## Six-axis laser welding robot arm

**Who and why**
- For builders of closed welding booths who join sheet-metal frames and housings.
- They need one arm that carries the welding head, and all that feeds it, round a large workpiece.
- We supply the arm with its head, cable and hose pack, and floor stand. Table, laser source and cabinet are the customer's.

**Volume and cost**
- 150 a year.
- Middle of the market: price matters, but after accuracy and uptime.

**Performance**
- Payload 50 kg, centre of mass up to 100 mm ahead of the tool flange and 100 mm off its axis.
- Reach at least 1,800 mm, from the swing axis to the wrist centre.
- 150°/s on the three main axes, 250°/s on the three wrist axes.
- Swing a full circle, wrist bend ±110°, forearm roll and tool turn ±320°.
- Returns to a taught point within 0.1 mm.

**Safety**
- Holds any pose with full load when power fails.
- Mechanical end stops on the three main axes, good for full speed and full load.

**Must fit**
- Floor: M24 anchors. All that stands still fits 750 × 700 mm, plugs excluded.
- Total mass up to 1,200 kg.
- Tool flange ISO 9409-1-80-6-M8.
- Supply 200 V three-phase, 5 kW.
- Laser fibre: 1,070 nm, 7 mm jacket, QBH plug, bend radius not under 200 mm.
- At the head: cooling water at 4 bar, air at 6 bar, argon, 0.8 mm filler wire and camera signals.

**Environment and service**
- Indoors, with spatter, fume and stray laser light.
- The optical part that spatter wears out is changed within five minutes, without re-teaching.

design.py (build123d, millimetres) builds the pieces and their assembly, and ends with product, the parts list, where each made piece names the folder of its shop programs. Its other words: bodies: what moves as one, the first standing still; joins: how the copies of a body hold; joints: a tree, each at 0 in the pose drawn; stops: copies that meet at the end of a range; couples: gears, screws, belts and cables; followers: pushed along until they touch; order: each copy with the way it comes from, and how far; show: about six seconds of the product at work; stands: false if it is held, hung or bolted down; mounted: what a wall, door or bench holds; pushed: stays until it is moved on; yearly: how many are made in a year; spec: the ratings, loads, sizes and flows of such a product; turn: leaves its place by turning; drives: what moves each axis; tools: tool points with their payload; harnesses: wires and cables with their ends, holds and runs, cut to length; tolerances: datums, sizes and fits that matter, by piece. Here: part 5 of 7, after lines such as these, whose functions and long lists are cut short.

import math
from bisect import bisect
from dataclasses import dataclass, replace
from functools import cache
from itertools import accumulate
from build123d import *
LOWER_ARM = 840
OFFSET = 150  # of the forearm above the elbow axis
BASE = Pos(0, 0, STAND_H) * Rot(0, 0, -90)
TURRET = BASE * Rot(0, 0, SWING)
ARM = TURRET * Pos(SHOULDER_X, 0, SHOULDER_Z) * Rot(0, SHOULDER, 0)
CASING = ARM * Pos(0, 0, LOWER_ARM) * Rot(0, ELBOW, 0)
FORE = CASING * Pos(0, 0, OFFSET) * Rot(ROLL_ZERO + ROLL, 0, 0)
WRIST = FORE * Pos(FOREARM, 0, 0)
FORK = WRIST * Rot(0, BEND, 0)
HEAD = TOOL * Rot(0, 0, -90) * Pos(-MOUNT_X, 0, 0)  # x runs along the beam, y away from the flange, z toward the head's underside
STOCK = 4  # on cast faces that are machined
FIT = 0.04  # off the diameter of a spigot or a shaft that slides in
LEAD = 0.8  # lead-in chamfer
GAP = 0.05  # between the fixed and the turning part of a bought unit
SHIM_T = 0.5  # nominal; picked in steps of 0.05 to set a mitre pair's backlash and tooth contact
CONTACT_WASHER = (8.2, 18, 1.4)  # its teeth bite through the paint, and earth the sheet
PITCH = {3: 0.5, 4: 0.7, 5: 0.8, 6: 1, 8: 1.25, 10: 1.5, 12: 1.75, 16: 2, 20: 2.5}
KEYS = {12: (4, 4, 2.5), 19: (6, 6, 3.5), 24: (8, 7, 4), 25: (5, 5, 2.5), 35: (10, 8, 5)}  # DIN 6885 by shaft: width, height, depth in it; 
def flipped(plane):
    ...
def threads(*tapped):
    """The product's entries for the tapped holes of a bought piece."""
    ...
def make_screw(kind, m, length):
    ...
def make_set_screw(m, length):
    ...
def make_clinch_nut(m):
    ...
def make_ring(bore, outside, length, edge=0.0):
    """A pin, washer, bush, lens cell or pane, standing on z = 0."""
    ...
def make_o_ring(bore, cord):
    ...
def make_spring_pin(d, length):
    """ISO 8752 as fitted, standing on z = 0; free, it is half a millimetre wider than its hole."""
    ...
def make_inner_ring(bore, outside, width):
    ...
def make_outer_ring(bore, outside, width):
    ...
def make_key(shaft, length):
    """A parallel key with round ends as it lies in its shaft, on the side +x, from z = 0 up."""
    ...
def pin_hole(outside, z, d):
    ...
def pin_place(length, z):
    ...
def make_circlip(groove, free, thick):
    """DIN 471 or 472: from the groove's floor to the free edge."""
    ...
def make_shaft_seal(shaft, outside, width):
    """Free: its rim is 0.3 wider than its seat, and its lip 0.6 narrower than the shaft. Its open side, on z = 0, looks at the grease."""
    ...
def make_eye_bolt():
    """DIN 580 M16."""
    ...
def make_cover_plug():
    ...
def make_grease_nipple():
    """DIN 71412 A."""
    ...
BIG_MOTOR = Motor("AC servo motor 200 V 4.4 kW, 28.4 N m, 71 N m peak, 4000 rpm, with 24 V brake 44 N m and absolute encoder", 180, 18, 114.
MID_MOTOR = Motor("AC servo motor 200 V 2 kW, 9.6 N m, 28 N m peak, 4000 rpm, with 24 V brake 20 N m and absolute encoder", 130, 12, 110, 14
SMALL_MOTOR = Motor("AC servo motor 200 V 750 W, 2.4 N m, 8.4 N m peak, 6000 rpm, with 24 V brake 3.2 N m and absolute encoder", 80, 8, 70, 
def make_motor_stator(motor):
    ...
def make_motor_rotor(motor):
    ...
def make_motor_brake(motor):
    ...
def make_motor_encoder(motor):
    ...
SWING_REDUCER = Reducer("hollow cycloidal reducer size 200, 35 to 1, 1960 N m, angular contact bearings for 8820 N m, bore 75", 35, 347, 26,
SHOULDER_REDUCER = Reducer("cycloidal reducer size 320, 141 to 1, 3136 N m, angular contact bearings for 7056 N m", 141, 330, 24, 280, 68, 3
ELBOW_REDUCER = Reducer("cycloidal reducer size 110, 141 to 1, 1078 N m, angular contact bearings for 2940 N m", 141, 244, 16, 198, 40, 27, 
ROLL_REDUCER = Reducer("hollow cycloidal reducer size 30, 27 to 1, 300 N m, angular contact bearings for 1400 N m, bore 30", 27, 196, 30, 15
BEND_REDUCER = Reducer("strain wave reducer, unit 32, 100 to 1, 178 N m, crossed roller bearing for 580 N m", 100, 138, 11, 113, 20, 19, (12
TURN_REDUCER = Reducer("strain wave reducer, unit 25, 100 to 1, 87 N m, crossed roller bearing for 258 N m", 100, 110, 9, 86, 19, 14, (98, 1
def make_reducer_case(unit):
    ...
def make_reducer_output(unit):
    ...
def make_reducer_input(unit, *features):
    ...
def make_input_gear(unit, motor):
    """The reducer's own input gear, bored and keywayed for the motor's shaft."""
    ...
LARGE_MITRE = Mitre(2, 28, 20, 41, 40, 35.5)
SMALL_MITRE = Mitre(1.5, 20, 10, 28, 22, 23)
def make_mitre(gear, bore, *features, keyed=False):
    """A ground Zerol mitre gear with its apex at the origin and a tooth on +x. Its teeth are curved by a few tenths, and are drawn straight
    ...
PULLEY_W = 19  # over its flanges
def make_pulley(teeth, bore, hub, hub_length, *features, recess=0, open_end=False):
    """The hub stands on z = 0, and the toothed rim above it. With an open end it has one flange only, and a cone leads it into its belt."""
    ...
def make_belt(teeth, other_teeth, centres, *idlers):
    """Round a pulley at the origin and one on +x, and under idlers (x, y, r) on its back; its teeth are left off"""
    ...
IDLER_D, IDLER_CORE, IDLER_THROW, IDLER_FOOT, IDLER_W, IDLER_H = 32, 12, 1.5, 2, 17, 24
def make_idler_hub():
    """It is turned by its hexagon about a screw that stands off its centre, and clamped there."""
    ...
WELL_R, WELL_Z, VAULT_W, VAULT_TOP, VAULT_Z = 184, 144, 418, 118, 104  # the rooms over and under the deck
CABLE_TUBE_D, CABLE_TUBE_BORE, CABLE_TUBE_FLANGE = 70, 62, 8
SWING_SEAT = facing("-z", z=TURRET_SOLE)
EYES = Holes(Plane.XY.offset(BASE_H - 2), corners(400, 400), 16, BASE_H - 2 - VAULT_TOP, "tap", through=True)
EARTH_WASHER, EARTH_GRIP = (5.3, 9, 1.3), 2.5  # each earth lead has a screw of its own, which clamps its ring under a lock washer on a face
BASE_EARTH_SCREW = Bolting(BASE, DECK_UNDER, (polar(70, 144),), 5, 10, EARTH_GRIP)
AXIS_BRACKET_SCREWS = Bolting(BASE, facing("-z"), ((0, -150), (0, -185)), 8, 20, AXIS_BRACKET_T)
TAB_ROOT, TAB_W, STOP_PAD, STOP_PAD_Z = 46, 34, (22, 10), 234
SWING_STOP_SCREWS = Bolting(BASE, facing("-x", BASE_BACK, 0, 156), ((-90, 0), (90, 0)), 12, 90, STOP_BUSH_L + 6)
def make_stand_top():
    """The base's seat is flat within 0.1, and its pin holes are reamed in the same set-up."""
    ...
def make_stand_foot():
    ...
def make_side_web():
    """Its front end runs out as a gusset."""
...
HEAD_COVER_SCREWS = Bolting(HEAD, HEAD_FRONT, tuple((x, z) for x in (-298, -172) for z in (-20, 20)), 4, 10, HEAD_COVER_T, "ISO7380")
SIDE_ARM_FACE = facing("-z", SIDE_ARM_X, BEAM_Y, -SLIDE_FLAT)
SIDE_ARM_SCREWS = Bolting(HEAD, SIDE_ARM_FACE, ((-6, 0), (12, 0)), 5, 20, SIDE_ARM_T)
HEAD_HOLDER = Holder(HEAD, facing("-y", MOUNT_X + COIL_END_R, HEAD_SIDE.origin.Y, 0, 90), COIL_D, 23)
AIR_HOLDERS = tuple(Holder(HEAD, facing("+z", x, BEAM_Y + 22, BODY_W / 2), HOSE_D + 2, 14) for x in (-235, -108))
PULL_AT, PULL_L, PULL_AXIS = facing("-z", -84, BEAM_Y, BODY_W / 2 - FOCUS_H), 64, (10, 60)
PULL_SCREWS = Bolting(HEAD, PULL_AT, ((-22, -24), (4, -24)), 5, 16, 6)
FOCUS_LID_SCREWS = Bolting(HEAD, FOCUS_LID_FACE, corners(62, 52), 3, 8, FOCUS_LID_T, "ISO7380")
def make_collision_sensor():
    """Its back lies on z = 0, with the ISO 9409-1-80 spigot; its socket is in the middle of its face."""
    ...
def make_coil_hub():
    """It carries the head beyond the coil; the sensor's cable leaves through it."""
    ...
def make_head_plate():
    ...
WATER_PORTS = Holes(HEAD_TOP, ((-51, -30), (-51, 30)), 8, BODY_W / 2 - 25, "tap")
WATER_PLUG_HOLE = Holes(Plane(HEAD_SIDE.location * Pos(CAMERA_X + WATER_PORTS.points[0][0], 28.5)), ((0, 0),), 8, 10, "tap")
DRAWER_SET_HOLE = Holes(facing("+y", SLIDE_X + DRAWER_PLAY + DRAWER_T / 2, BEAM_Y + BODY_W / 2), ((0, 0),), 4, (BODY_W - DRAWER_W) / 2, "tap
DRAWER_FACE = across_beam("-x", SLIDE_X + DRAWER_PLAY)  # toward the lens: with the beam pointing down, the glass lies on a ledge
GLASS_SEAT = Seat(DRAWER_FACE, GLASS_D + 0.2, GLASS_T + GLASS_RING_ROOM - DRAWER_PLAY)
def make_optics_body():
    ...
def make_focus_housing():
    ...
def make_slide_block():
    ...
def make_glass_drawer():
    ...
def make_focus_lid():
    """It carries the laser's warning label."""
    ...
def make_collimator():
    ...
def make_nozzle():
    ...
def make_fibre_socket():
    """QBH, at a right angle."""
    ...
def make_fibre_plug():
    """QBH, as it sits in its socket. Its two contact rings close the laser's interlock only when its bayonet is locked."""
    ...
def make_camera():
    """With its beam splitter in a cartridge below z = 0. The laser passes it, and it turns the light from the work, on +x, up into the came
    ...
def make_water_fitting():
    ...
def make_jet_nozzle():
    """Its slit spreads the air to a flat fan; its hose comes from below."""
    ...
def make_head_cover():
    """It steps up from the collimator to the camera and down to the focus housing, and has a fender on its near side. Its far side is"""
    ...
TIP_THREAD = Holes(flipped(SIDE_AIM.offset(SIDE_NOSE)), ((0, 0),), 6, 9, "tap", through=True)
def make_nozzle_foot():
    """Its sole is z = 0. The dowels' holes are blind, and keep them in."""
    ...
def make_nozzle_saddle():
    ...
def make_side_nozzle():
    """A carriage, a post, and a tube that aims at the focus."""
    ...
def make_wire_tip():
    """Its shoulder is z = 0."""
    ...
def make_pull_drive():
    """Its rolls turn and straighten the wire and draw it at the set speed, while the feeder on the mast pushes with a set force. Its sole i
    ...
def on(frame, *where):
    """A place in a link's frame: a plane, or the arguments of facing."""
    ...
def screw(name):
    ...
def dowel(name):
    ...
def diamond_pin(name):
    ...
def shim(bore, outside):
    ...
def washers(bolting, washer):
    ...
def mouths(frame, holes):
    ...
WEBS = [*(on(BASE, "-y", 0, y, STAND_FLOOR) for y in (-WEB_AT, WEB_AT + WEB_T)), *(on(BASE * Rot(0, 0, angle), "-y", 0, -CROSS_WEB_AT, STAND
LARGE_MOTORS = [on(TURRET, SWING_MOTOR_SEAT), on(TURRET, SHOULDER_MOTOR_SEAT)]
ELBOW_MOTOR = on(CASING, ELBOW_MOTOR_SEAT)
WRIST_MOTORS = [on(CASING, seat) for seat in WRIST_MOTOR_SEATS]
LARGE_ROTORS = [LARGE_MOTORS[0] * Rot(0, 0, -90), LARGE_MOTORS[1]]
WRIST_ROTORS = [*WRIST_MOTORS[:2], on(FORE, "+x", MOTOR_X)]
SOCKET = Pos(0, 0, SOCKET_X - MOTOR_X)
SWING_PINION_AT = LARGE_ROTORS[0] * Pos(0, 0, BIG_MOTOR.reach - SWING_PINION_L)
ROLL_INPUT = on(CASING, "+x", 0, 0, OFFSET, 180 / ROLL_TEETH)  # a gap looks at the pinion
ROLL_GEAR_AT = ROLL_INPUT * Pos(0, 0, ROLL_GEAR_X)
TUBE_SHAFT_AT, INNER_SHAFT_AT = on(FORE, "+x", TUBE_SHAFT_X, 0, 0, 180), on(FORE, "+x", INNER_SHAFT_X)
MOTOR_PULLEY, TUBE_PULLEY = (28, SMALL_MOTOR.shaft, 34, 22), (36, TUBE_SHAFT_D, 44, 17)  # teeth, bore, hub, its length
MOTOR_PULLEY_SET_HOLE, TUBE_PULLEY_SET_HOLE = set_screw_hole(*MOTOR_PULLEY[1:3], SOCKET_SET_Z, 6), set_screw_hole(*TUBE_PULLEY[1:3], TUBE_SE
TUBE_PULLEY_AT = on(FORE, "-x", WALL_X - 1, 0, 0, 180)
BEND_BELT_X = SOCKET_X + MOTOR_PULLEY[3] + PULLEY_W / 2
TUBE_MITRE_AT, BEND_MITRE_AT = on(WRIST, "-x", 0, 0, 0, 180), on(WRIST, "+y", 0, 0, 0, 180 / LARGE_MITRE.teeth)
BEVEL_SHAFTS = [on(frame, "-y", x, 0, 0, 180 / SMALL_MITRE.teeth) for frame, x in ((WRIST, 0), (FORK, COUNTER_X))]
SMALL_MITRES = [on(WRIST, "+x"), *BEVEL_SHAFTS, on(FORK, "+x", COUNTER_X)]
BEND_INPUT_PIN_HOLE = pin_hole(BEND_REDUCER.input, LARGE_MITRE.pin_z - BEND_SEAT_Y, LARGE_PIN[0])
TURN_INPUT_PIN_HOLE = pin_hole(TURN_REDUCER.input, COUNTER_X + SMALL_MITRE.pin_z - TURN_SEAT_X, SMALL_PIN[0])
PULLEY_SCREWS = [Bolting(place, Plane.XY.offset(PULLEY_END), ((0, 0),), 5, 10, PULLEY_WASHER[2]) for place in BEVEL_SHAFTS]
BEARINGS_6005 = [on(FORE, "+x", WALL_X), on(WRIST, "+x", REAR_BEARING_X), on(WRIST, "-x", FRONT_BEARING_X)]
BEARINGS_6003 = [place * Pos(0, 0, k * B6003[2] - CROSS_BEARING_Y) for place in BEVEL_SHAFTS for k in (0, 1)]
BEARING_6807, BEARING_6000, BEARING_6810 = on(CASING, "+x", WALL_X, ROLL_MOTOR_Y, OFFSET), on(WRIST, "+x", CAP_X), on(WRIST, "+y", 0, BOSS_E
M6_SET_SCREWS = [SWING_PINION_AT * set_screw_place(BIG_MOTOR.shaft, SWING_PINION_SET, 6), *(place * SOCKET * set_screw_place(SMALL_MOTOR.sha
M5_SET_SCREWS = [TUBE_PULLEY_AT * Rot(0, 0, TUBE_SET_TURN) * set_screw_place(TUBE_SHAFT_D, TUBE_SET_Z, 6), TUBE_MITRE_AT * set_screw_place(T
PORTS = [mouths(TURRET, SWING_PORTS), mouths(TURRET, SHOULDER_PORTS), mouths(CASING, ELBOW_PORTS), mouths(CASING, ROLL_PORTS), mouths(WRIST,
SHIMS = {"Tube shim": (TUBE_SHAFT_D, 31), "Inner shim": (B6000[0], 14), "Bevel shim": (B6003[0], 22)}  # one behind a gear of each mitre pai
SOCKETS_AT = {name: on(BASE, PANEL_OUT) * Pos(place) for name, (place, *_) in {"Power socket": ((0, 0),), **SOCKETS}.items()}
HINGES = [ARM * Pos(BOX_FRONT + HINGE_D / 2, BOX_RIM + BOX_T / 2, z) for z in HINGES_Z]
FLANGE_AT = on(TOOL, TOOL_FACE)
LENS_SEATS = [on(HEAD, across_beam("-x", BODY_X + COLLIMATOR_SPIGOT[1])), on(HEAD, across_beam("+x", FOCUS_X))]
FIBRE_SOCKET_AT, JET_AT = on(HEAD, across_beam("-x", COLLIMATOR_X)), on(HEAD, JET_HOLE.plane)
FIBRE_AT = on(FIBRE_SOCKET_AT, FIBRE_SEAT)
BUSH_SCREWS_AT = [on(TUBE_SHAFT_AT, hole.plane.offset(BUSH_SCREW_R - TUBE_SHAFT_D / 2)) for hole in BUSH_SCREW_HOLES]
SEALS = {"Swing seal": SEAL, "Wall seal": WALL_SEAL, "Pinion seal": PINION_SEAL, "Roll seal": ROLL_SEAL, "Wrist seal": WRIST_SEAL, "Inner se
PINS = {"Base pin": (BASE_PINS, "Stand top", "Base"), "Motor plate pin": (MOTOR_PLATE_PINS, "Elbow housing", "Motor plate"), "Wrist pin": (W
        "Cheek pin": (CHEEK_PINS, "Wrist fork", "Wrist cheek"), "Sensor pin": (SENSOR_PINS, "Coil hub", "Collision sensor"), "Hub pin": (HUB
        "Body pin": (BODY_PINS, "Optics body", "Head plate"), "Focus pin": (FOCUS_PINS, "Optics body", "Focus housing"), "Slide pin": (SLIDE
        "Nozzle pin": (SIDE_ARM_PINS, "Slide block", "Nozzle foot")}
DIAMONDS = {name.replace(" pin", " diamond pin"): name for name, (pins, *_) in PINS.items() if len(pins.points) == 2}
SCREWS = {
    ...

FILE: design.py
    "Elbow case screw": ELBOW_CASE_SCREWS, "Elbow motor screw": ELBOW_MOTOR_SCREWS, "Roll case screw": ROLL_CASE_SCREWS, "Motor plate screw": MOTOR_PLATE_SCREWS,
    "Wrist motor screw": WRIST_MOTOR_SCREWS, "Bend motor screw": BEND_MOTOR_SCREWS, "Idler screw, thread lock": IDLER_SCREW, "Tray screw": TRAY_SCREWS, 
    "Horn screw": HORN_SCREWS, "Horn connector screw": HORN_MOUTH_SCREWS, "Motor guard screw": MOTOR_GUARD_SCREWS, "Hood screw": HOOD_SCREWS, "Hood outlet screw": HOOD_OUTLET_SCREWS,
    "Shield screw": SHIELD_SCREWS, "Fibre holder screw": FIBRE_HOLDER.bolts(),
    "Forearm screw": FOREARM_SCREWS, "Wrist screw": WRIST_SCREWS, "Cap screw": CAP_SCREWS, "Bend case screw": BEND_CASE_SCREWS, "Support screw": SUPPORT_SCREWS[1],
    "Far support screw": SUPPORT_SCREWS[0], "Swivel screw": SWIVEL_SCREWS, "Guide screw": GUIDE_SCREWS, "Cross pulley screw, thread lock": PULLEY_SCREWS[0], "Counter pulley screw, thread lock": PULLEY_SCREWS[1],
    "Bend output screw": BEND_OUTPUT_SCREWS, "Cheek screw": CHEEK_SCREWS, "Belt cover screw": BELT_COVER_SCREWS, "Turn case screw": TURN_CASE_SCREWS,
    "Tool flange screw": TOOL_FLANGE_SCREWS, "Sensor screw": SENSOR_SCREWS, "Head plate screw": HEAD_PLATE_SCREWS, "Hub screw": HUB_SCREWS,
    "Body screw": BODY_SCREWS, "Collimator screw": COLLIMATOR_SCREWS, "Focus screw": FOCUS_SCREWS, "Slide screw": SLIDE_SCREWS, "Nozzle screw": NOZZLE_SCREWS,
    "Fibre socket screw": FIBRE_SOCKET_SCREWS, "Camera screw": CAMERA_SCREWS, "Head cover screw": HEAD_COVER_SCREWS, "Case holder screw": CASE_HOLDER.bolts(),
    "Side nozzle screw": SIDE_ARM_SCREWS, "Coil holder screw": COIL_HOLDER.bolts(), "Head holder screw": HEAD_HOLDER.bolts(), "Focus lid screw": FOCUS_LID_SCREWS,
    "Base earth screw": BASE_EARTH_SCREW, "Axis bracket screw": AXIS_BRACKET_SCREWS, "Axis holder screw": AXIS_HOLDER.bolts(), "Swing stop screw": SWING_STOP_SCREWS, "Rear buffer screw": REAR_BUFFER_SCREW,
    "Elbow buffer screw": ELBOW_BUFFER_SCREWS[0], "Rear elbow buffer screw": ELBOW_BUFFER_SCREWS[1], "Arm earth screw": ARM_EARTH_SCREW, "Belt lid screw": BELT_LID_SCREWS, "Tray side screw": TRAY_SIDE_SCREW, "Dog screw": DOG_SCREWS,
    "Spout lid screw": LID_SCREWS[0], "Coil lid screw": LID_SCREWS[1], "Rear hose screw": AIR_HOLDERS[0].bolts(), "Front hose screw": AIR_HOLDERS[1].bolts(), "Pull drive screw": PULL_SCREWS}

if __name__ == "__main__":
    side_web, cross_web, bevel_shaft, steady_bush = make_side_web(), make_cross_web(), make_bevel_shaft(), make_steady_bush()
    stop_bush, stop_pad, cover_plug = make_stop_bush(), make_stop_pad(), make_cover_plug()
    eye_bolt, nipple, standoff, water_fitting = make_eye_bolt(), make_grease_nipple(), make_standoff(), make_water_fitting()
    pin_half, socket_half = make_hinge_half(True), make_hinge_half(False)
    assembly = Compound(children=[
        BASE * make_stand_foot(),  # Stand foot-1
        *[place * side_web for place in WEBS[:2]],  # Side web
        *[place * cross_web for place in WEBS[2:]],  # Cross web
        BASE * make_stand_top(),  # Stand top-1
        BASE * make_cable_duct(),  # Cable duct-1
        BASE * make_base(),  # Base-1
        *[place * Rot(0, 0, 90) * eye_bolt for place in mouths(BASE, EYES)],  # Eye bolt
        *[place * make_set_screw(8, 8) for place in mouths(BASE, BASE_CLAMPING)],  # Base plug, thread sealant
        BASE * Pos(0, 0, VAULT_Z + STOCK - CABLE_TUBE_FLANGE) * make_cable_tube(),  # Cable tube-1
        BASE * Pos(0, 0, VAULT_Z + STOCK - CABLE_TUBE_FLANGE + CABLE_TUBE_L) * make_tube_grommet(),  # Tube grommet-1
        BASE * make_connector_panel(),  # Connector panel-1
        BASE * make_panel_shelf(),  # Panel shelf-1
        BASE * make_panel_gasket(),  # Panel gasket-1
        SOCKETS_AT["Power socket"] * make_power_socket(),  # Power socket-1
        SOCKETS_AT["Process socket"] * make_socket(*SOCKETS["Process socket"][1:]),  # Process socket-1
        SOCKETS_AT["Media socket"] * make_socket(*SOCKETS["Media socket"][1:]),  # Media socket-1
        SOCKETS_AT["Signal socket"] * make_socket(*SOCKETS["Signal socket"][1:]),  # Signal socket-1
        *[place * standoff for place in mouths(BASE, STANDOFF_HOLES)],  # Standoff
        on(BASE, BOARD_AT) * make_encoder_board(),  # Encoder board-1
        on(BASE, BATTERY_AT) * make_battery(),  # Battery-1
        *[on(BASE, holder.plane) * make_holder(*holder.sizes) for holder in (BASE_HOLDER, AXIS_HOLDER)],  # Base holder
        BASE * make_axis_bracket(),  # Axis bracket-1
        BASE * make_swing_stop(),  # Swing stop-1
        *[on(BASE, hole.plane) * stop_pad for hole in STOP_PAD_HOLES],  # Stop pad
        *[place * stop_bush for place in mouths(BASE, SWING_STOP_SCREWS)],  # Stop bush

        on(TURRET, SWING_SEAT) * make_reducer_case(SWING_REDUCER),  # Swing reducer case-1
        on(BASE, SWING_SEAT) * make_reducer_output(SWING_REDUCER),  # Swing reducer output-1
        on(SWING_INPUT, SWING_SEAT) * make_reducer_input(SWING_REDUCER, SWING_INPUT_HOLES),  # Swing reducer input-1
        on(SWING_INPUT, CENTRE_GEAR_FACE.offset(-CENTRE_GEAR_PILOT)) * make_centre_gear(),  # Centre gear-1
        TURRET * make_turret(),  # Turret-1
        on(TURRET, DISC.offset(-SEAL[2])) * make_shaft_seal(*SEAL),  # Swing seal-1
        *[place * make_motor_stator(BIG_MOTOR) for place in LARGE_MOTORS],  # Large motor stator
        *[place * make_motor_rotor(BIG_MOTOR) for place in LARGE_ROTORS],  # Large motor rotor
        *[place * make_motor_brake(BIG_MOTOR) for place in LARGE_MOTORS],  # Large motor brake
        *[place * make_motor_encoder(BIG_MOTOR) for place in LARGE_MOTORS],  # Large motor encoder
        *[place * Pos(0, 0, BIG_MOTOR.key_z) * make_key(BIG_MOTOR.shaft, BIG_MOTOR.key) for place in LARGE_ROTORS],  # Large motor key
        SWING_PINION_AT * make_swing_pinion(),  # Swing pinion-1
        on(TURRET, SHOULDER_SEAT) * make_reducer_case(SHOULDER_REDUCER),  # Shoulder reducer case-1
        on(ARM, "+y", 0, BARREL_NEAR) * make_reducer_output(SHOULDER_REDUCER),  # Shoulder reducer output-1
        LARGE_ROTORS[1] * Pos(0, 0, BARREL_NEAR - SHOULDER_MOTOR_Y) * make_input_gear(SHOULDER_REDUCER, BIG_MOTOR),  # Shoulder reducer input-1
        *[screws.places()[0] * Pos(0, 0, -BUFFER[2]) * make_buffer(*BUFFER) for screws in (BUFFER_SCREW, REAR_BUFFER_SCREW)],  # Buffer
        on(TURRET, DISC) * Pos(POST_AT) * make_buffer_post(),  # Buffer post-1
        TURRET * make_cable_mast(),  # Cable mast-1
        TURRET * make_mast_lid(),  # Mast lid-1
        TURRET * make_mast_door(),  # Mast door-1
        on(TURRET, MAST_HOLDER.plane) * make_holder(*MAST_HOLDER.sizes),  # Mast holder-1
        TURRET * make_wire_feeder(),  # Wire feeder-1
        TURRET * make_feeder_door(),  # Feeder door-1
        on(TURRET, FEEDER_AT) * Pos(FEEDER_KNOB_AT) * make_feeder_knob(),  # Feeder knob-1
        TURRET * make_conduit_guard(),  # Conduit guard-1
        on(TURRET, LOOP_HOLDER.plane) * make_holder(*LOOP_HOLDER.sizes),  # Loop holder-1
        on(TURRET, MAST_OUTLET) * make_bulkhead(CONDUIT_D),  # Mast connector-1

        ARM * make_lower_arm(),  # Lower arm-1
        ARM * make_arm_cover(),  # Arm cover-1
        ARM * make_cable_plate(),  # Cable plate-1
        on(ARM, ARM_HOLDERS[0].plane) * make_holder(*ARM_HOLDERS[0].sizes),  # Lower holder-1
        on(ARM, ARM_HOLDERS[1].plane) * make_holder(*ARM_HOLDERS[1].sizes),  # Upper holder-1
        ARM * make_conduit_cover(),  # Conduit cover-1
        ARM * make_gas_box(),  # Gas box-1
        *[place * make_clinch_nut(6) for place in BOX_SCREWS.nuts(BOX_T) + DOOR_SCREW.nuts(BOX_T)],  # Box nut
        *[on(ARM, port) * make_grommet() for port in GAS_PORTS],  # Grommet
        on(ARM, GAS_UNIT_AT) * make_gas_unit(),  # Gas unit-1
        ARM * make_box_door(),  # Box door-1
        ARM * make_window_pane(),  # Window pane-1
        *[place * pin_half for place in HINGES],  # Hinge pin half
        *[place * socket_half for place in HINGES],  # Hinge socket half

        on(CASING, ELBOW_SEAT) * make_reducer_case(ELBOW_REDUCER),  # Elbow reducer case-1
        on(ARM, "+y", 0, ELBOW_SEAT_Y, LOWER_ARM) * make_reducer_output(ELBOW_REDUCER),  # Elbow reducer output-1
        ELBOW_MOTOR * Pos(0, 0, ELBOW_SEAT_Y - ELBOW_MOTOR_Y) * make_input_gear(ELBOW_REDUCER, MID_MOTOR),  # Elbow reducer input-1
        CASING * make_elbow_housing(),  # Elbow housing-1
        ELBOW_MOTOR * make_motor_stator(MID_MOTOR),  # Elbow motor stator-1
        ELBOW_MOTOR * make_motor_rotor(MID_MOTOR),  # Elbow motor rotor-1
        ELBOW_MOTOR * make_motor_brake(MID_MOTOR),  # Elbow motor brake-1
        ELBOW_MOTOR * make_motor_encoder(MID_MOTOR),  # Elbow motor encoder-1
        ELBOW_MOTOR * Pos(0, 0, MID_MOTOR.key_z) * make_key(MID_MOTOR.shaft, MID_MOTOR.key),  # Elbow motor key-1
        CASING * make_motor_plate(),  # Motor plate-1
        CASING * make_belt_lid(),  # Belt lid-1
        on(CASING, DOG_AT) * make_elbow_dog(),  # Elbow dog-1
        *[on(screws.frame, screws.plane) * make_buffer(*ELBOW_BUFFER) for screws in ELBOW_BUFFER_SCREWS],  # Elbow buffer
        on(CASING, "-x", WALL_X + B6005[2] + SEAL_GAP + WALL_SEAL[2], 0, OFFSET) * make_shaft_seal(*WALL_SEAL),  # Wall seal-1
        on(CASING, "-x", WALL_X + B6807[2] + SEAL_GAP + PINION_SEAL[2], ROLL_MOTOR_Y, OFFSET) * make_shaft_seal(*PINION_SEAL),  # Pinion seal-1
        *[place * make_set_screw(8, 8) for place in mouths(CASING, WALL_CLAMPING)],  # Wall plug, thread sealant
        *[place * make_motor_stator(SMALL_MOTOR) for place in WRIST_MOTORS],  # Wrist motor stator
        *[place * make_motor_rotor(SMALL_MOTOR) for place in WRIST_ROTORS],  # Wrist motor rotor
        *[place * make_motor_brake(SMALL_MOTOR) for place in WRIST_MOTORS],  # Wrist motor brake
        *[place * make_motor_encoder(SMALL_MOTOR) for place in WRIST_MOTORS],  # Wrist motor encoder
        *[place * Pos(0, 0, SMALL_MOTOR.key_z) * make_key(SMALL_MOTOR.shaft, SMALL_MOTOR.key) for place in WRIST_ROTORS],  # Wrist motor key
        WRIST_ROTORS[0] * SOCKET * make_roll_pinion(),  # Roll pinion-1
        WRIST_ROTORS[1] * SOCKET * make_pulley(*MOTOR_PULLEY, MOTOR_PULLEY_SET_HOLE, open_end=True),  # Motor pulley-1
        WRIST_ROTORS[2] * SOCKET * make_coupling(),  # Coupling-1
        *[place * make_set_screw(6, 6) for place in M6_SET_SCREWS],  # Hub set screw, thread lock
        TUBE_PULLEY_AT * make_pulley(*TUBE_PULLEY, TUBE_PULLEY_SET_HOLE, recess=COUPLING_D + 4),  # Tube pulley-1
        on(CASING, "+x", BEND_BELT_X, 0, OFFSET, 90) * make_belt(TUBE_PULLEY[0], MOTOR_PULLEY[0], BEND_MOTOR_Z - OFFSET),  # Bend belt-1
        CASING * make_dress_tray(),  # Dress tray-1
        on(CASING, TRAY_SIDE_SCREW.plane) * make_ring(*TRAY_SPACER),  # Tray spacer-1
        *[place * make_clinch_nut(5) for screws in TRAY_NUTS for place in screws.nuts(TRAY_T)],  # Tray nut
        CASING * make_edge_guard(),  # Edge guard-1
        CASING * make_dress_hood(),  # Dress hood-1
        CASING * make_joint_shield(),  # Joint shield-1
        CASING * make_motor_guard(),  # Motor guard-1
        *[place * make_clinch_nut(5) for place in MOTOR_GUARD_SCREWS.nuts(MOTOR_GUARD_T)],  # Guard nut
        CASING * make_conduit_horn(),  # Conduit horn-1
        *inserts(HORN_MOUTH_SCREWS),  # Horn insert
        on(CASING, HORN_MOUTH_SCREWS.plane) * make_bulkhead(CONDUIT_D),  # Horn connector-1
        on(CASING, FIBRE_HOLDER.plane) * make_fibre_guide(),  # Fibre holder-1
        *[place * make_clinch_nut(5) for place in HOOD_OUTLET_SCREWS.nuts(HOOD_T)],  # Hood nut
        on(CASING, HOOD_OUTLET) * make_coupler_socket(HEAD_CONDUIT_D),  # Hood socket-1
        on(CASING, HOOD_OUTLET) * make_coupler_plug(HEAD_CONDUIT_D),  # Hood connector-1
        on(CASING, HOOD_OUTLET) * make_conduit_spring(),  # Conduit spring-1

        on(CASING, ROLL_SEAT) * make_reducer_case(ROLL_REDUCER),  # Roll reducer case-1
        on(FORE, "+x", NOSE_X) * make_reducer_output(ROLL_REDUCER),  # Roll reducer output-1
        ROLL_INPUT * Pos(0, 0, NOSE_X) * make_reducer_input(ROLL_REDUCER, ROLL_INPUT_PIN_HOLE),  # Roll reducer input-1
        ROLL_GEAR_AT * make_roll_gear(),  # Roll gear-1
        ROLL_GEAR_AT * Pos(0, 0, ROLL_SEAL_END - ROLL_SEAL[2]) * make_shaft_seal(*ROLL_SEAL),  # Roll seal-1
        *[on(ROLL_GEAR_AT * Rot(0, 0, angle), flipped(ROLL_GEAR_PIN_HOLE.plane)) * make_spring_pin(ROLL_PIN_D, ROLL_PIN_L) for angle in (0, 180)],  # Roll gear pin
        on(FORE, "+x") * make_forearm(),  # Forearm-1
        FORE * Pos(SWIVEL_AT) * Rot(-90, 0, 0) * make_support_swivel(),  # Support swivel-1
        FORE * Pos(STRUT_X, STRUT_Y) * Rot(-90, 0, 0) * make_support_strut(),  # Support strut-1
        SUPPORT * make_conduit_support(),  # Conduit support-1
        *[place * make_clinch_nut(5) for place in GUIDE_SCREWS.nuts(SUPPORT_T)],  # Support nut
        SUPPORT * make_guide_ring(),  # Guide ring-1
        TUBE_SHAFT_AT * make_tube_shaft(),  # Tube shaft-1
        *[TUBE_SHAFT_AT * Pos(0, 0, z) * make_key(TUBE_SHAFT_D, TUBE_KEY_L) for z in TUBE_KEYS_Z],  # Tube shaft key
        *[place * make_set_screw(5, 6) for place in M5_SET_SCREWS],  # Tube set screw, thread lock
        TUBE_SHAFT_AT * Pos(0, 0, TUBE_GROOVE_Z + 0.1) * make_circlip(*SHAFT_CLIP),  # Shaft circlip-1
        *[on(FORE, "+x", x) * steady_bush for x in STEADY_BUSHES_X],  # Steady bush
        *[place * make_set_screw(*BUSH_SCREW) for place in BUSH_SCREWS_AT],  # Bush set screw, thread lock
        on(TUBE_SHAFT_AT, "-z", 0, 0, TUBE_SEAL_Z + INNER_SEAL[2]) * make_shaft_seal(*INNER_SEAL),  # Inner seal-1
        INNER_SHAFT_AT * make_inner_shaft(),  # Inner shaft-1

        WRIST * make_wrist_housing(),  # Wrist housing-1
        on(WRIST, "-x", WRIST_BACK - WRIST_PILOT_L + LEAD + WRIST_SEAL[2]) * make_shaft_seal(*WRIST_SEAL),  # Wrist seal-1
        on(WRIST, "+x", CAP_X) * make_wrist_cap(),  # Wrist cap-1
        on(WRIST, "+x", CAP_X + CAP_CLIP_Z) * make_circlip(*CAP_CLIP),  # Cap circlip-1
        on(WRIST, "+x", CAP_X + CAP_END - END_COVER[1]) * make_end_cover(),  # End cover-1

        TUBE_MITRE_AT * make_mitre(LARGE_MITRE, TUBE_SHAFT_D, TUBE_MITRE_SET_HOLE, keyed=True),  # Tube mitre gear-1
        BEND_MITRE_AT * make_mitre(LARGE_MITRE, BEND_REDUCER.input, pin_hole(LARGE_MITRE.hub, LARGE_MITRE.pin_z, LARGE_PIN[0])),  # Bend mitre gear-1
        BEND_MITRE_AT * pin_place(LARGE_PIN[1], LARGE_MITRE.pin_z) * make_spring_pin(*LARGE_PIN),  # Bend mitre pin-1
        *[place * make_mitre(SMALL_MITRE, B6000[0], pin_hole(SMALL_MITRE.hub, SMALL_MITRE.pin_z, SMALL_PIN[0])) for place in SMALL_MITRES],  # Small mitre gear
        *[place * pin_place(SMALL_PIN[1], SMALL_MITRE.pin_z) * make_spring_pin(*SMALL_PIN) for place in SMALL_MITRES],  # Small mitre pin
        on(WRIST, BEND_SEAT) * make_reducer_case(BEND_REDUCER),  # Bend reducer case-1
        on(FORK, BEND_SEAT) * make_reducer_output(BEND_REDUCER),  # Bend reducer output-1
        BEND_MITRE_AT * Pos(0, 0, BEND_SEAT_Y) * make_reducer_input(BEND_REDUCER, BEND_INPUT_PIN_HOLE),  # Bend reducer input-1
        *[place * bevel_shaft for place in BEVEL_SHAFTS],  # Bevel shaft
        *[place * Pos(0, 0, -CROSS_BEARING_Y - BEVEL_SEAL[2]) * make_shaft_seal(*BEVEL_SEAL) for place in BEVEL_SHAFTS],  # Bevel seal
        on(WRIST, "+x", FRONT_BEARING_X) * shim(*SHIMS["Tube shim"]),  # Tube shim-1
        on(WRIST, "+x", SMALL_MITRE.back) * shim(*SHIMS["Inner shim"]),  # Inner shim-1
        *[place * Pos(0, 0, -CROSS_BEARING_Y - SHIM_T) * shim(*SHIMS["Bevel shim"]) for place in BEVEL_SHAFTS],  # Bevel shim
        *[place * Pos(0, 0, PULLEY_Z) * make_circlip(*BORE_CLIP) for place in BEVEL_SHAFTS],  # Bore circlip
        *[place * Pos(0, 0, BEVEL_KEY_Z) * make_key(WRIST_PULLEY_BORE, WRIST_KEY_L) for place in BEVEL_SHAFTS],  # Pulley key
        *[place * Pos(0, 0, PULLEY_Z) * make_pulley(WRIST_PULLEY_TEETH, WRIST_PULLEY_BORE, 22, WRIST_PULLEY_HUB) for place in BEVEL_SHAFTS],  # Wrist pulley
        *[place * Pos(0, 0, PULLEY_END) * make_ring(*PULLEY_WASHER) for place in BEVEL_SHAFTS],  # Pulley washer
        on(FORK, "-y", 0, PULLEY_W / 2 - PULLEY_END) * make_belt(WRIST_PULLEY_TEETH, WRIST_PULLEY_TEETH, COUNTER_X, IDLER),  # Wrist belt-1
        on(FORK, IDLER_AT) * make_idler_hub(),  # Idler hub-1
        on(FORK, IDLER_AT.offset(IDLER_FOOT)) * make_ring(IDLER_CORE + 2 * GAP, IDLER_D, IDLER_W, 0.5),  # Idler roller-1
        FORK * make_wrist_fork(),  # Wrist fork-1
        FORK * make_wrist_cheek(),  # Wrist cheek-1
        FORK * make_belt_cover(),  # Belt cover-1
        *[place * cover_plug for place in mouths(ARM, ARM_COVER_PORT) + mouths(FORK, BELT_COVER_PORT)],  # Cover plug
        on(FORK, TURN_SEAT) * make_reducer_case(TURN_REDUCER),  # Turn reducer case-1
        on(TOOL_FLANGE_SCREWS.frame, TURN_SEAT) * make_reducer_output(TURN_REDUCER),  # Turn reducer output-1
        on(FORK, TURN_SEAT) * make_reducer_input(TURN_REDUCER, TURN_INPUT_PIN_HOLE),  # Turn reducer input-1
        FLANGE_AT * make_tool_flange(),  # Tool flange-1
        FLANGE_AT * Pos(*TOOL_PIN_AT[0], -TOOL_PIN[1] / 2) * make_ring(0, *TOOL_PIN, 0.6),  # Tool pin-1
        *[inlet * nipple for inlet, _ in PORTS],  # Grease nipple
        *[outlet * make_set_screw(8, 8) for _, outlet in PORTS],  # Grease plug, thread sealant

        *[place * make_inner_ring(*B6005) for place in BEARINGS_6005],  # Inner ring 6005
        *[place * make_outer_ring(*B6005) for place in BEARINGS_6005],  # Outer ring 6005
        *[place * make_inner_ring(*B6003) for place in BEARINGS_6003],  # Inner ring 6003
        *[place * make_outer_ring(*B6003) for place in BEARINGS_6003],  # Outer ring 6003
        ROLL_GEAR_AT * make_inner_ring(*B6805),  # Inner ring 6805-1
        ROLL_GEAR_AT * make_outer_ring(*B6805),  # Outer ring 6805-1
        BEARING_6807 * make_inner_ring(*B6807),  # Inner ring 6807-1
        BEARING_6807 * make_outer_ring(*B6807),  # Outer ring 6807-1
        BEARING_6000 * make_inner_ring(*B6000),  # Inner ring 6000-1
        BEARING_6000 * make_outer_ring(*B6000),  # Outer ring 6000-1
        BEARING_6810 * make_inner_ring(*B6810),  # Inner ring 6810-1
        BEARING_6810 * make_outer_ring(*B6810),  # Outer ring 6810-1

        FLANGE_AT * make_collision_sensor(),  # Collision sensor-1
        HUB * make_coil_hub(),  # Coil hub-1
        FORK * make_coil_case(),  # Coil case-1
        *[screws.places()[0] * make_screw(screws.kind, screws.m, screws.length) for screws in CASE_SCREWS],  # Case screw
        on(FORK, CASE_HOLDER.plane) * make_holder(*CASE_HOLDER.sizes),  # Case holder-1
        on(FORK, GLAND_AT) * make_case_gland(),  # Case gland-1
        on(FORK, COIL_HOLDER.plane) * make_holder(*COIL_HOLDER.sizes),  # Coil holder-1
        FORK * make_coil_lid(True),  # Spout lid-1
        FORK * make_coil_lid(False),  # Coil lid-1
        HEAD * make_head_plate(),  # Head plate-1
        HEAD * make_optics_body(),  # Optics body-1
        on(HEAD, across_beam("-x", BODY_X)) * make_collimator(),  # Collimator-1
        FIBRE_SOCKET_AT * make_fibre_socket(),  # Fibre socket-1
        FIBRE_AT * make_fibre_plug(),  # Fibre plug-1
        LENS_SEATS[0] * Pos(0, 0, LENS_RING_ROOM) * make_ring(0, LENS_D - FIT, COLLIMATOR_CELL, 0.3),  # Collimating lens-1
        LENS_SEATS[1] * Pos(0, 0, LENS_RING_ROOM) * make_ring(0, LENS_D - FIT, FOCUS_CELL, 0.3),  # Focusing lens-1
        *[place * Pos(0, 0, LENS_RING_ROOM / 2) * make_o_ring(*LENS_RING) for place in LENS_SEATS],  # Lens ring
        on(HEAD, HEAD_TOP) * make_camera(),  # Camera-1
        *[place * water_fitting for place in mouths(HEAD, WATER_PORTS)],  # Water fitting
        on(HEAD, WATER_PLUG_HOLE.plane) * make_set_screw(8, 8),  # Water plug, thread sealant-1
        HEAD * make_focus_housing(),  # Focus housing-1
        HEAD * make_focus_lid(),  # Focus lid-1
        on(HEAD, HEAD_HOLDER.plane) * make_holder(*HEAD_HOLDER.sizes),  # Head holder-1
        *[on(HEAD, holder.plane) * make_holder(*holder.sizes) for holder in AIR_HOLDERS],  # Hose holder
        HEAD * make_slide_block(),  # Slide block-1
        JET_AT * make_jet_nozzle(),  # Jet nozzle-1
        HEAD * make_glass_drawer(),  # Glass drawer-1
        on(HEAD, DRAWER_FACE.offset(-GLASS_SEAT.depth)) * make_ring(0, GLASS_D, GLASS_T),  # Cover glass-1
        on(HEAD, across_beam("+x", SLIDE_X + GLASS_RING_ROOM / 2)) * make_o_ring(*GLASS_RING),  # Glass ring-1
        on(HEAD, DRAWER_SET_HOLE.plane) * Pos(0, 0, 10 - DRAWER_SET_HOLE.depth - 0.1) * make_set_screw(4, 10),  # Drawer set screw-1
        on(HEAD, across_beam("+x", NOZZLE_X)) * make_nozzle(),  # Nozzle-1
        on(HEAD, SIDE_ARM_FACE) * make_nozzle_foot(),  # Nozzle foot-1
        on(HEAD, SIDE_ARM_FACE) * make_nozzle_saddle(),  # Nozzle saddle-1
        on(HEAD, SIDE_ARM_FACE) * make_side_nozzle(),  # Side nozzle-1
        on(on(HEAD, SIDE_ARM_FACE), TIP_THREAD.plane) * make_wire_tip(),  # Wire tip-1
        on(HEAD, PULL_AT) * make_pull_drive(),  # Pull drive-1
        HEAD * make_head_cover(),  # Head cover-1

        dowel("Base pin"),  # Base pin-1
        diamond_pin("Base diamond pin"),  # Base diamond pin-1
        dowel("Motor plate pin"),  # Motor plate pin-1
        diamond_pin("Motor plate diamond pin"),  # Motor plate diamond pin-1
        dowel("Wrist pin"),  # Wrist pin-1
        dowel("Cheek pin"),  # Cheek pin-1
        diamond_pin("Cheek diamond pin"),  # Cheek diamond pin-1
        dowel("Sensor pin"),  # Sensor pin-1
        diamond_pin("Sensor diamond pin"),  # Sensor diamond pin-1
        dowel("Hub pin"),  # Hub pin-1
        diamond_pin("Hub diamond pin"),  # Hub diamond pin-1
        dowel("Body pin"),  # Body pin-1
        diamond_pin("Body diamond pin"),  # Body diamond pin-1
        dowel("Focus pin"),  # Focus pin-1
        diamond_pin("Focus diamond pin"),  # Focus diamond pin-1
        dowel("Slide pin"),  # Slide pin-1
        diamond_pin("Slide diamond pin"),  # Slide diamond pin-1
        dowel("Nozzle pin"),  # Nozzle pin-1
        diamond_pin("Nozzle diamond pin"),  # Nozzle diamond pin-1

        *[place * screw("Base bolt") for place in SCREWS["Base bolt"].places()],  # Base bolt
        *[place * screw("Cable tube screw") for place in SCREWS["Cable tube screw"].places()],  # Cable tube screw
        *[place * screw("Swing output screw") for place in SCREWS["Swing output screw"].places()],  # Swing output screw
        *[place * screw("Panel screw") for place in SCREWS["Panel screw"].places()],  # Panel screw
        *[place * screw("Socket screw") for place in SCREWS["Socket screw"].places()],  # Socket screw
        *[place * screw("Board screw") for place in SCREWS["Board screw"].places()],  # Board screw
        *[place * screw("Battery screw") for place in SCREWS["Battery screw"].places()],  # Battery screw
        *[place * screw("Earth screw") for place in SCREWS["Earth screw"].places()],  # Earth screw
        *[washer for screws in (EARTH_SCREW, BASE_EARTH_SCREW, ARM_EARTH_SCREW) for washer in washers(screws, EARTH_WASHER)],  # Earth washer
        *[place * screw("Base holder screw") for place in SCREWS["Base holder screw"].places()],  # Base holder screw
        *[place * screw("Centre gear screw, thread lock") for place in SCREWS["Centre gear screw, thread lock"].places()],  # Centre gear screw, thread lock
        *[place * screw("Swing case screw") for place in SCREWS["Swing case screw"].places()],  # Swing case screw
        *[place * screw("Swing motor screw") for place in SCREWS["Swing motor screw"].places()],  # Swing motor screw
        *[place * screw("Shoulder case screw") for place in SCREWS["Shoulder case screw"].places()],  # Shoulder case screw
        *[place * screw("Shoulder motor screw") for place in SCREWS["Shoulder motor screw"].places()],  # Shoulder motor screw
        *[place * screw("Buffer screw") for place in SCREWS["Buffer screw"].places()],  # Buffer screw
        *[place * screw("Mast screw") for place in SCREWS["Mast screw"].places()],  # Mast screw
        *washers(MAST_SCREWS, CONTACT_WASHER),  # Mast washer
        *[place * screw("Mast outlet screw") for place in SCREWS["Mast outlet screw"].places()],  # Mast outlet screw
        *[place * screw("Mast holder screw") for place in SCREWS["Mast holder screw"].places()],  # Mast holder screw
        *[place * screw("Feeder screw") for place in SCREWS["Feeder screw"].places()],  # Feeder screw
        *[place * screw("Guard screw") for place in SCREWS["Guard screw"].places()],  # Guard screw
        *[place * screw("Loop holder screw") for place in SCREWS["Loop holder screw"].places()],  # Loop holder screw
        *[place * screw("Shoulder output screw") for place in SCREWS["Shoulder output screw"].places()],  # Shoulder output screw
        *[place * screw("Elbow output screw") for place in SCREWS["Elbow output screw"].places()],  # Elbow output screw
        *[place * screw("Arm cover screw") for place in SCREWS["Arm cover screw"].places()],  # Arm cover screw
        *[place * screw("Cable plate screw") for place in SCREWS["Cable plate screw"].places()],  # Cable plate screw
        *[place * screw("Lower holder screw") for place in SCREWS["Lower holder screw"].places()],  # Lower holder screw
        *[place * screw("Upper holder screw") for place in SCREWS["Upper holder screw"].places()],  # Upper holder screw
        *[place * screw("Conduit cover screw") for place in SCREWS["Conduit cover screw"].places()],  # Conduit cover screw
        *[place * screw("Box screw") for place in SCREWS["Box screw"].places()],  # Box screw
        *[place * screw("Gas unit screw") for place in SCREWS["Gas unit screw"].places()],  # Gas unit screw
        *[place * screw("Door screw") for place in SCREWS["Door screw"].places()],  # Door screw
        *[place * screw("Elbow case screw") for place in SCREWS["Elbow case screw"].places()],  # Elbow case screw
        *[place * screw("Elbow motor screw") for place in SCREWS["Elbow motor screw"].places()],  # Elbow motor screw
        *[place * screw("Roll case screw") for place in SCREWS["Roll case screw"].places()],  # Roll case screw
        *[place * screw("Motor plate screw") for place in SCREWS["Motor plate screw"].places()],  # Motor plate screw
        *[place * screw("Wrist motor screw") for place in SCREWS["Wrist motor screw"].places()],  # Wrist motor screw
        *[place * screw("Bend motor screw") for place in SCREWS["Bend motor screw"].places()],  # Bend motor screw
        *washers(BEND_MOTOR_SCREWS, BEND_MOTOR_WASHER),  # Bend motor washer
        *[place * screw("Idler screw, thread lock") for place in SCREWS["Idler screw, thread lock"].places()],  # Idler screw, thread lock
        *[place * screw("Tray screw") for place in SCREWS["Tray screw"].places()],  # Tray screw
        *washers(TRAY_SCREWS, CONTACT_WASHER),  # Tray washer
        *washers(HORN_SCREWS, HORN_WASHER),  # Horn washer
        *[place * screw("Hood screw") for place in SCREWS["Hood screw"].places()],  # Hood screw
        *[place * screw("Hood outlet screw") for place in SCREWS["Hood outlet screw"].places()],  # Hood outlet screw
        *[place * screw("Shield screw") for place in SCREWS["Shield screw"].places()],  # Shield screw
        *[place * screw("Forearm screw") for place in SCREWS["Forearm screw"].places()],  # Forearm screw
        *[place * screw("Wrist screw") for place in SCREWS["Wrist screw"].places()],  # Wrist screw
        *[place * screw("Cap screw") for place in SCREWS["Cap screw"].places()],  # Cap screw
        *[place * screw("Bend case screw") for place in SCREWS["Bend case screw"].places()],  # Bend case screw
        *[place * screw("Support screw") for place in SCREWS["Support screw"].places()],  # Support screw
        *[place * screw("Cross pulley screw, thread lock") for place in SCREWS["Cross pulley screw, thread lock"].places()],  # Cross pulley screw, thread lock
        *[place * screw("Counter pulley screw, thread lock") for place in SCREWS["Counter pulley screw, thread lock"].places()],  # Counter pulley screw, thread lock
        *[place * screw("Bend output screw") for place in SCREWS["Bend output screw"].places()],  # Bend output screw
        *[place * screw("Cheek screw") for place in SCREWS["Cheek screw"].places()],  # Cheek screw
        *[place * screw("Belt cover screw") for place in SCREWS["Belt cover screw"].places()],  # Belt cover screw
        *[place * screw("Turn case screw") for place in SCREWS["Turn case screw"].places()],  # Turn case screw
        *[place * screw("Tool flange screw") for place in SCREWS["Tool flange screw"].places()],  # Tool flange screw
        *[place * screw("Sensor screw") for place in SCREWS["Sensor screw"].places()],  # Sensor screw
        *[place * screw("Head plate screw") for place in SCREWS["Head plate screw"].places()],  # Head plate screw
        *[place * screw("Collimator screw") for place in SCREWS["Collimator screw"].places()],  # Collimator screw
        *[place * screw("Focus screw") for place in SCREWS["Focus screw"].places()],  # Focus screw
        *[place * screw("Slide screw") for place in SCREWS["Slide screw"].places()],  # Slide screw
        *[place * screw("Nozzle screw") for place in SCREWS["Nozzle screw"].places()],  # Nozzle screw
        *[place * screw("Fibre socket screw") for place in SCREWS["Fibre socket screw"].places()],  # Fibre socket screw
        *[place * screw("Camera screw") for place in SCREWS["Camera screw"].places()],  # Camera screw
        *[place * screw("Head cover screw") for place in SCREWS["Head cover screw"].places()],  # Head cover screw
        *[place * screw("Side nozzle screw") for place in SCREWS["Side nozzle screw"].places()],  # Side nozzle screw
        *[place * screw("Fibre holder screw") for place in SCREWS["Fibre holder screw"].places()],  # Fibre holder screw
        *[place * screw("Base earth screw") for place in SCREWS["Base earth screw"].places()],  # Base earth screw
        *[place * screw("Axis bracket screw") for place in SCREWS["Axis bracket screw"].places()],  # Axis bracket screw
        *[place * screw("Axis holder screw") for place in SCREWS["Axis holder screw"].places()],  # Axis holder screw
        *[place * screw("Swing stop screw") for place in SCREWS["Swing stop screw"].places()],  # Swing stop screw
        *[place * screw("Rear buffer screw") for place in SCREWS["Rear buffer screw"].places()],  # Rear buffer screw
        *[place * screw("Elbow buffer screw") for place in SCREWS["Elbow buffer screw"].places()],  # Elbow buffer screw
        *[place * screw("Arm earth screw") for place in SCREWS["Arm earth screw"].places()],  # Arm earth screw
        *[place * screw("Belt lid screw") for place in SCREWS["Belt lid screw"].places()],  # Belt lid screw
        *[place * screw("Tray side screw") for place in SCREWS["Tray side screw"].places()],  # Tray side screw
        *[place * screw("Dog screw") for place in SCREWS["Dog screw"].places()],  # Dog screw
        *[place * screw("Head holder screw") for place in SCREWS["Head holder screw"].places()],  # Head holder screw
        *[place * screw("Focus lid screw") for place in SCREWS["Focus lid screw"].places()],  # Focus lid screw
        *[place * screw("Rear elbow buffer screw") for place in SCREWS["Rear elbow buffer screw"].places()],  # Rear elbow buffer screw
        *[place * screw("Pull drive screw") for place in SCREWS["Pull drive screw"].places()],  # Pull drive screw
        *[place * screw("Mast door screw") for place in SCREWS["Mast door screw"].places()],  # Mast door screw
        *[place * screw("Horn screw") for place in SCREWS["Horn screw"].places()],  # Horn screw
        *[place * screw("Horn connector screw") for place in SCREWS["Horn connector screw"].places()],  # Horn connector screw
        *[place * screw("Motor guard screw") for place in SCREWS["Motor guard screw"].places()],  # Motor guard screw
        *[place * screw("Far support screw") for place in SCREWS["Far support screw"].places()],  # Far support screw
        *[place * screw("Swivel screw") for place in SCREWS["Swivel screw"].places()],  # Swivel screw
        *[place * screw("Guide screw") for place in SCREWS["Guide screw"].places()],  # Guide screw
        *[place * screw("Hub screw") for place in SCREWS["Hub screw"].places()],  # Hub screw
        *[place * screw("Body screw") for place in SCREWS["Body screw"].places()],  # Body screw
        *[place * screw("Case holder screw") for place in SCREWS["Case holder screw"].places()],  # Case holder screw
        *[place * screw("Coil holder screw") for place in SCREWS["Coil holder screw"].places()],  # Coil holder screw
        *[place * screw("Spout lid screw") for place in SCREWS["Spout lid screw"].places()],  # Spout lid screw
        *[place * screw("Coil lid screw") for place in SCREWS["Coil lid screw"].places()],  # Coil lid screw
        *[place * screw("Rear hose screw") for place in SCREWS["Rear hose screw"].places()],  # Rear hose screw
        *[place * screw("Front hose screw") for place in SCREWS["Front hose screw"].places()],  # Front hose screw
        *[place * screw("Feeder door screw") for place in SCREWS["Feeder door screw"].places()],  # Feeder door screw
    ])


# ================================================================ product
RED, BLACK, GREY = "#d2401e paint", "black paint", "light grey paint"
IRON, A356, ALLOY, STEEL, SHEET, GEAR_STEEL, C45 = "ductile iron", "aluminium A356", "aluminium 6061-T6", "mild steel S235", "steel DC01", "case-hardening steel 16MnCr5", "steel C45"
NYLON = "PA12"
MADE = {
    "Stand foot": (STEEL, RED), "Side web": (STEEL, RED), "Cross web": (STEEL, RED), "Stand top": (STEEL, RED), "Cable duct": (SHEET, RED),
    "Base": ("cast iron", BLACK), "Cable tube": (STEEL, "zinc steel"), "Connector panel": (SHEET, BLACK), "Panel shelf": (SHEET, BLACK), "Panel gasket": ("rubber", "black rubber"),
    "Encoder board": ("FR4", "green plastic"),
    "Axis bracket": (STEEL, BLACK), "Swing stop": (STEEL, "zinc steel"), "Stop bush": (C45, "blackened steel"), "Buffer post": (STEEL, BLACK),
    "Turret": (IRON, RED), "Centre gear": (GEAR_STEEL, "steel"), "Swing pinion": (GEAR_STEEL, "steel"), "Cable mast": (STEEL, BLACK), "Mast lid": (STEEL, BLACK), "Mast door": (SHEET, BLACK), "Conduit guard": (STEEL, RED),
    "Lower arm": (IRON, RED), "Arm cover": (ALLOY, RED), "Cable plate": (STEEL, RED), "Conduit cover": (SHEET, RED), "Gas box": (SHEET, RED), "Box door": (SHEET, RED),
    "Window pane": ("acrylic", "clear"),
    "Elbow housing": (A356, RED), "Motor plate": (ALLOY, RED), "Roll pinion": (GEAR_STEEL, "steel"), "Roll gear": (GEAR_STEEL, "steel"), "Coupling": (C45, "blackened steel"),
    "Dress tray": (SHEET, RED), "Dress hood": (SHEET, RED), "Joint shield": (STEEL, RED), "Belt lid": (SHEET, RED), "Elbow dog": (C45, RED), "Motor guard": (SHEET, RED), "Conduit horn": (NYLON, RED),
    "Forearm": (A356, RED), "Conduit support": (SHEET, RED), "Tube shaft": (C45, "steel"), "Inner shaft": (C45, "steel"), "Steady bush": ("sintered bronze", "bronze"),
    "Wrist housing": (A356, RED), "Wrist cap": (ALLOY, RED), "Bevel shaft": (C45, "steel"), "Wrist fork": (A356, RED), "Wrist cheek": (ALLOY, RED), "Belt cover": (ALLOY, RED),
    "Tool flange": (C45, "blackened steel"),
    "Head plate": (ALLOY, "aluminium"), "Coil hub": (ALLOY, "black anodised aluminium"), "Optics body": (ALLOY, "aluminium"), "Collimator": (ALLOY, "black anodised aluminium"),
    "Focus housing": (ALLOY, "aluminium"), "Slide block": (ALLOY, "aluminium"), "Glass drawer": (ALLOY, "aluminium"), "Nozzle": ("brass C360", "nickel"),
    "Head cover": (NYLON, GREY), "Focus lid": (SHEET, "dark grey paint"), "Coil case": (A356, GREY), "Spout lid": (NYLON, GREY), "Coil lid": (NYLON, GREY)}
MOTORS = {"Large motor": BIG_MOTOR, "Elbow motor": MID_MOTOR, "Wrist motor": SMALL_MOTOR}
REDUCERS = {"Swing": SWING_REDUCER, "Shoulder": SHOULDER_REDUCER, "Elbow": ELBOW_REDUCER, "Roll": ROLL_REDUCER, "Bend": BEND_REDUCER, "Turn": TURN_REDUCER}
# All bearings have rubber seals on both sides, and are greased for life
BEARINGS = {"6005": "BEARING 6005", "6003": "BEARING 6003", "6805": "BEARING 6805", "6000": "BEARING 6000",
            "6807": "sealed thin section ball bearing 35 x 47 x 7, radial, 4.7 kN", "6810": "sealed thin section ball bearing 50 x 65 x 7, radial, 6.1 kN"}
MOTOR_PARTS, REDUCER_PARTS = ("stator", "rotor", "brake", "encoder"), ("case", "output", "input")


def bought(name, finish="steel", material="steel", **more):
    return {"bought": name, "finish": finish, "material": material, **more}


def plastic(name, **more):
    return bought(name, "black plastic", "PA6", **more)


def stud(m, length):
    return {"male": True, "d": m, "pitch": PITCH[m], "from": (0, 0, 0), "to": (0, 0, -length)}


def key(shaft, length):
    return bought(f"round-ended drive key {KEYS[shaft][0]} x {KEYS[shaft][1]} x {length}, steel C45")


def pulley(teeth, bore, *tapped):
    return bought(f"timing pulley HTD 5M, {teeth} teeth, for a 15 belt, bore {bore} with keyway", "aluminium", "aluminium", threads=threads(*tapped))


def mitre(gear, bore, *tapped):
    return bought(f"case-hardened, ground Zerol mitre gear, module {gear.module}, {gear.teeth} teeth, bore {bore}", threads=threads(*tapped))


def holder(kind, eye=""):
    return plastic(f"hinged {kind} holder on a foot{eye}")


def socket(name, grams):
    return bought(f"flanged bulkhead socket, {name}", "aluminium", "aluminium", grams=grams)


PIECES = {
    **{name: {"folder": name.lower().replace(" ", "_"), "material": material, "finish": finish} for name, (material, finish) in MADE.items()},
    **{f"{name} {part}": bought(motor.label, "steel" if part == "rotor" else BLACK, grams=grams) for name, motor in MOTORS.items() for part, grams in zip(MOTOR_PARTS, motor.grams)},
    **{f"{name} key": key(motor.shaft, motor.key) for name, motor in MOTORS.items()},
    **{f"{name} reducer {part}": bought(unit.label, "blackened steel", grams=grams) for name, unit in REDUCERS.items() for part, grams in zip(REDUCER_PARTS, unit.grams)},
    **{f"{side} ring {size}": bought(name) for size, name in BEARINGS.items() for side in ("Inner", "Outer")},
    **{name: {"bought": f"{b.kind} M{b.m}x{b.length}", "finish": "blackened steel"} for name, b in SCREWS.items()},
    "Hub set screw, thread lock": {"bought": "ISO4026 M6x6"}, "Tube set screw, thread lock": {"bought": "ISO4026 M5x6"}, "Drawer set screw": {"bought": "ISO4026 M4x10"},
    **{f"{name} plug, thread sealant": {"bought": "ISO4026 M8x8"} for name in ("Grease", "Wall", "Water", "Base")}, "Bush set screw, thread lock": {"bought": "ISO4026 M{}x{}".format(*BUSH_SCREW)},
    **{name: {"bought": f"ISO2338 {pins.d}x{pins.length}"} for name, (pins, *_) in PINS.items()}, "Tool pin": {"bought": "ISO2338 {}x{}".format(*TOOL_PIN)},
    **{name: bought("diamond locating pin {0.d} x {0.length}, shank s6, hardened and ground steel".format(PINS[pair][0])) for name, pair in DIAMONDS.items()},
    **{name: bought(f"shim washer {bore} x {outside} x {SHIM_T}, hardened steel") for name, (bore, outside) in SHIMS.items()},
    **{name: bought(f"slotted spring pin ISO 8752 {d} x {length}, heavy duty", material="spring steel") for name, (d, length) in
       {"Roll gear pin": (ROLL_PIN_D, ROLL_PIN_L), "Bend mitre pin": LARGE_PIN, "Small mitre pin": SMALL_PIN}.items()},
    "Eye bolt": bought("eye bolt DIN580 M16", "zinc steel", threads=[stud(16, 27)]),
    "Grease nipple": bought("grease nipple M8, cone head, straight", "zinc steel", threads=[stud(8, 6)]),
    "Cover plug": bought("collar screw plug M10 with a hexagon socket, 6 long", "zinc steel", threads=[stud(10, 6)]),
    **{name: bought("rotary shaft seal {} x {} x {}, nbr".format(*size), "black rubber", "rubber NBR", flexible=True) for name, size in SEALS.items()},
    "Tube grommet": bought("split rubber membrane grommet for a 62 bore and a 32 harness", "black rubber", "rubber"),
    "Grommet": bought("rubber grommet for a 20 hole in 3 sheet, bore 14", "black rubber", "rubber"),
    **{name: bought(f"polyurethane stop buffer {d} x {length}, 90 Shore A, bonded to a steel foot for M{m}", "black rubber", "TPU") for name, (d, length, _, m) in {"Buffer": BUFFER, "Elbow buffer": ELBOW_BUFFER}.items()},
    "Stop pad": bought("polyurethane stop pad {} x {}, 90 Shore A, bonded to a steel foot with an M6 stud".format(*STOP_PAD), "black rubber", "TPU", threads=[stud(6, 8)]),
    **dict.fromkeys(("Mast washer", "Tray washer"), bought("toothed contact washer M8, 18 x 1.4, zinc steel")), "Tray spacer": bought("spacer sleeve M6, 12 x 17, zinc steel"),
    "Tube shaft key": key(TUBE_SHAFT_D, TUBE_KEY_L), "Pulley key": key(WRIST_PULLEY_BORE, WRIST_KEY_L),
    "Shaft circlip": bought("shaft circlip DIN 471 25 x 1.2, groove 23.9 x 1.3", material="spring steel", flexible=True),
    "Bore circlip": bought("bore circlip DIN 472 35 x 1.5, groove 37 x 1.6", material="spring steel", flexible=True),
    "Cap circlip": bought("bore circlip DIN 472 26 x 1.2, groove 27.2 x 1.3", material="spring steel", flexible=True),
    "End cover": bought("rubber-coated sealing end cover {} x {}, nbr".format(*END_COVER), "black rubber", "rubber NBR", flexible=True),
    "Pulley washer": bought("heavy washer DIN 7349 M5, 15 x 2, zinc steel"), "Earth washer": bought("ribbed lock washer M5, 9 x 1.3, zinc steel"),
    "Motor pulley": pulley(*MOTOR_PULLEY[:2], MOTOR_PULLEY_SET_HOLE), "Tube pulley": pulley(*TUBE_PULLEY[:2], TUBE_PULLEY_SET_HOLE), "Wrist pulley": pulley(WRIST_PULLEY_TEETH, WRIST_PULLEY_BORE),
    "Bend belt": bought("timing belt HTD 325-5M-15", "black rubber", "rubber"), "Wrist belt": bought("timing belt HTD 295-5M-15", "black rubber", "rubber"),
    **dict.fromkeys(("Idler hub", "Idler roller"), bought("plain belt idler 32 x 17 on ball bearings, with an eccentric hub for M5")), "Bend motor washer": {"bought": "ISO7089 M5"},
    "Horn washer": {"bought": "ISO7089 M6"},
    "Tube mitre gear": mitre(LARGE_MITRE, TUBE_SHAFT_D, TUBE_MITRE_SET_HOLE), "Bend mitre gear": mitre(LARGE_MITRE, BEND_REDUCER.input), "Small mitre gear": mitre(SMALL_MITRE, B6000[0]),
    "Power socket": socket("heavy-duty size 24B, with a frame that has two leading earth contacts and six modules: two of 2 x 70 A, one of 4 x 40 A, one of 8 x 16 A, two of 12 x 10 A", 680),
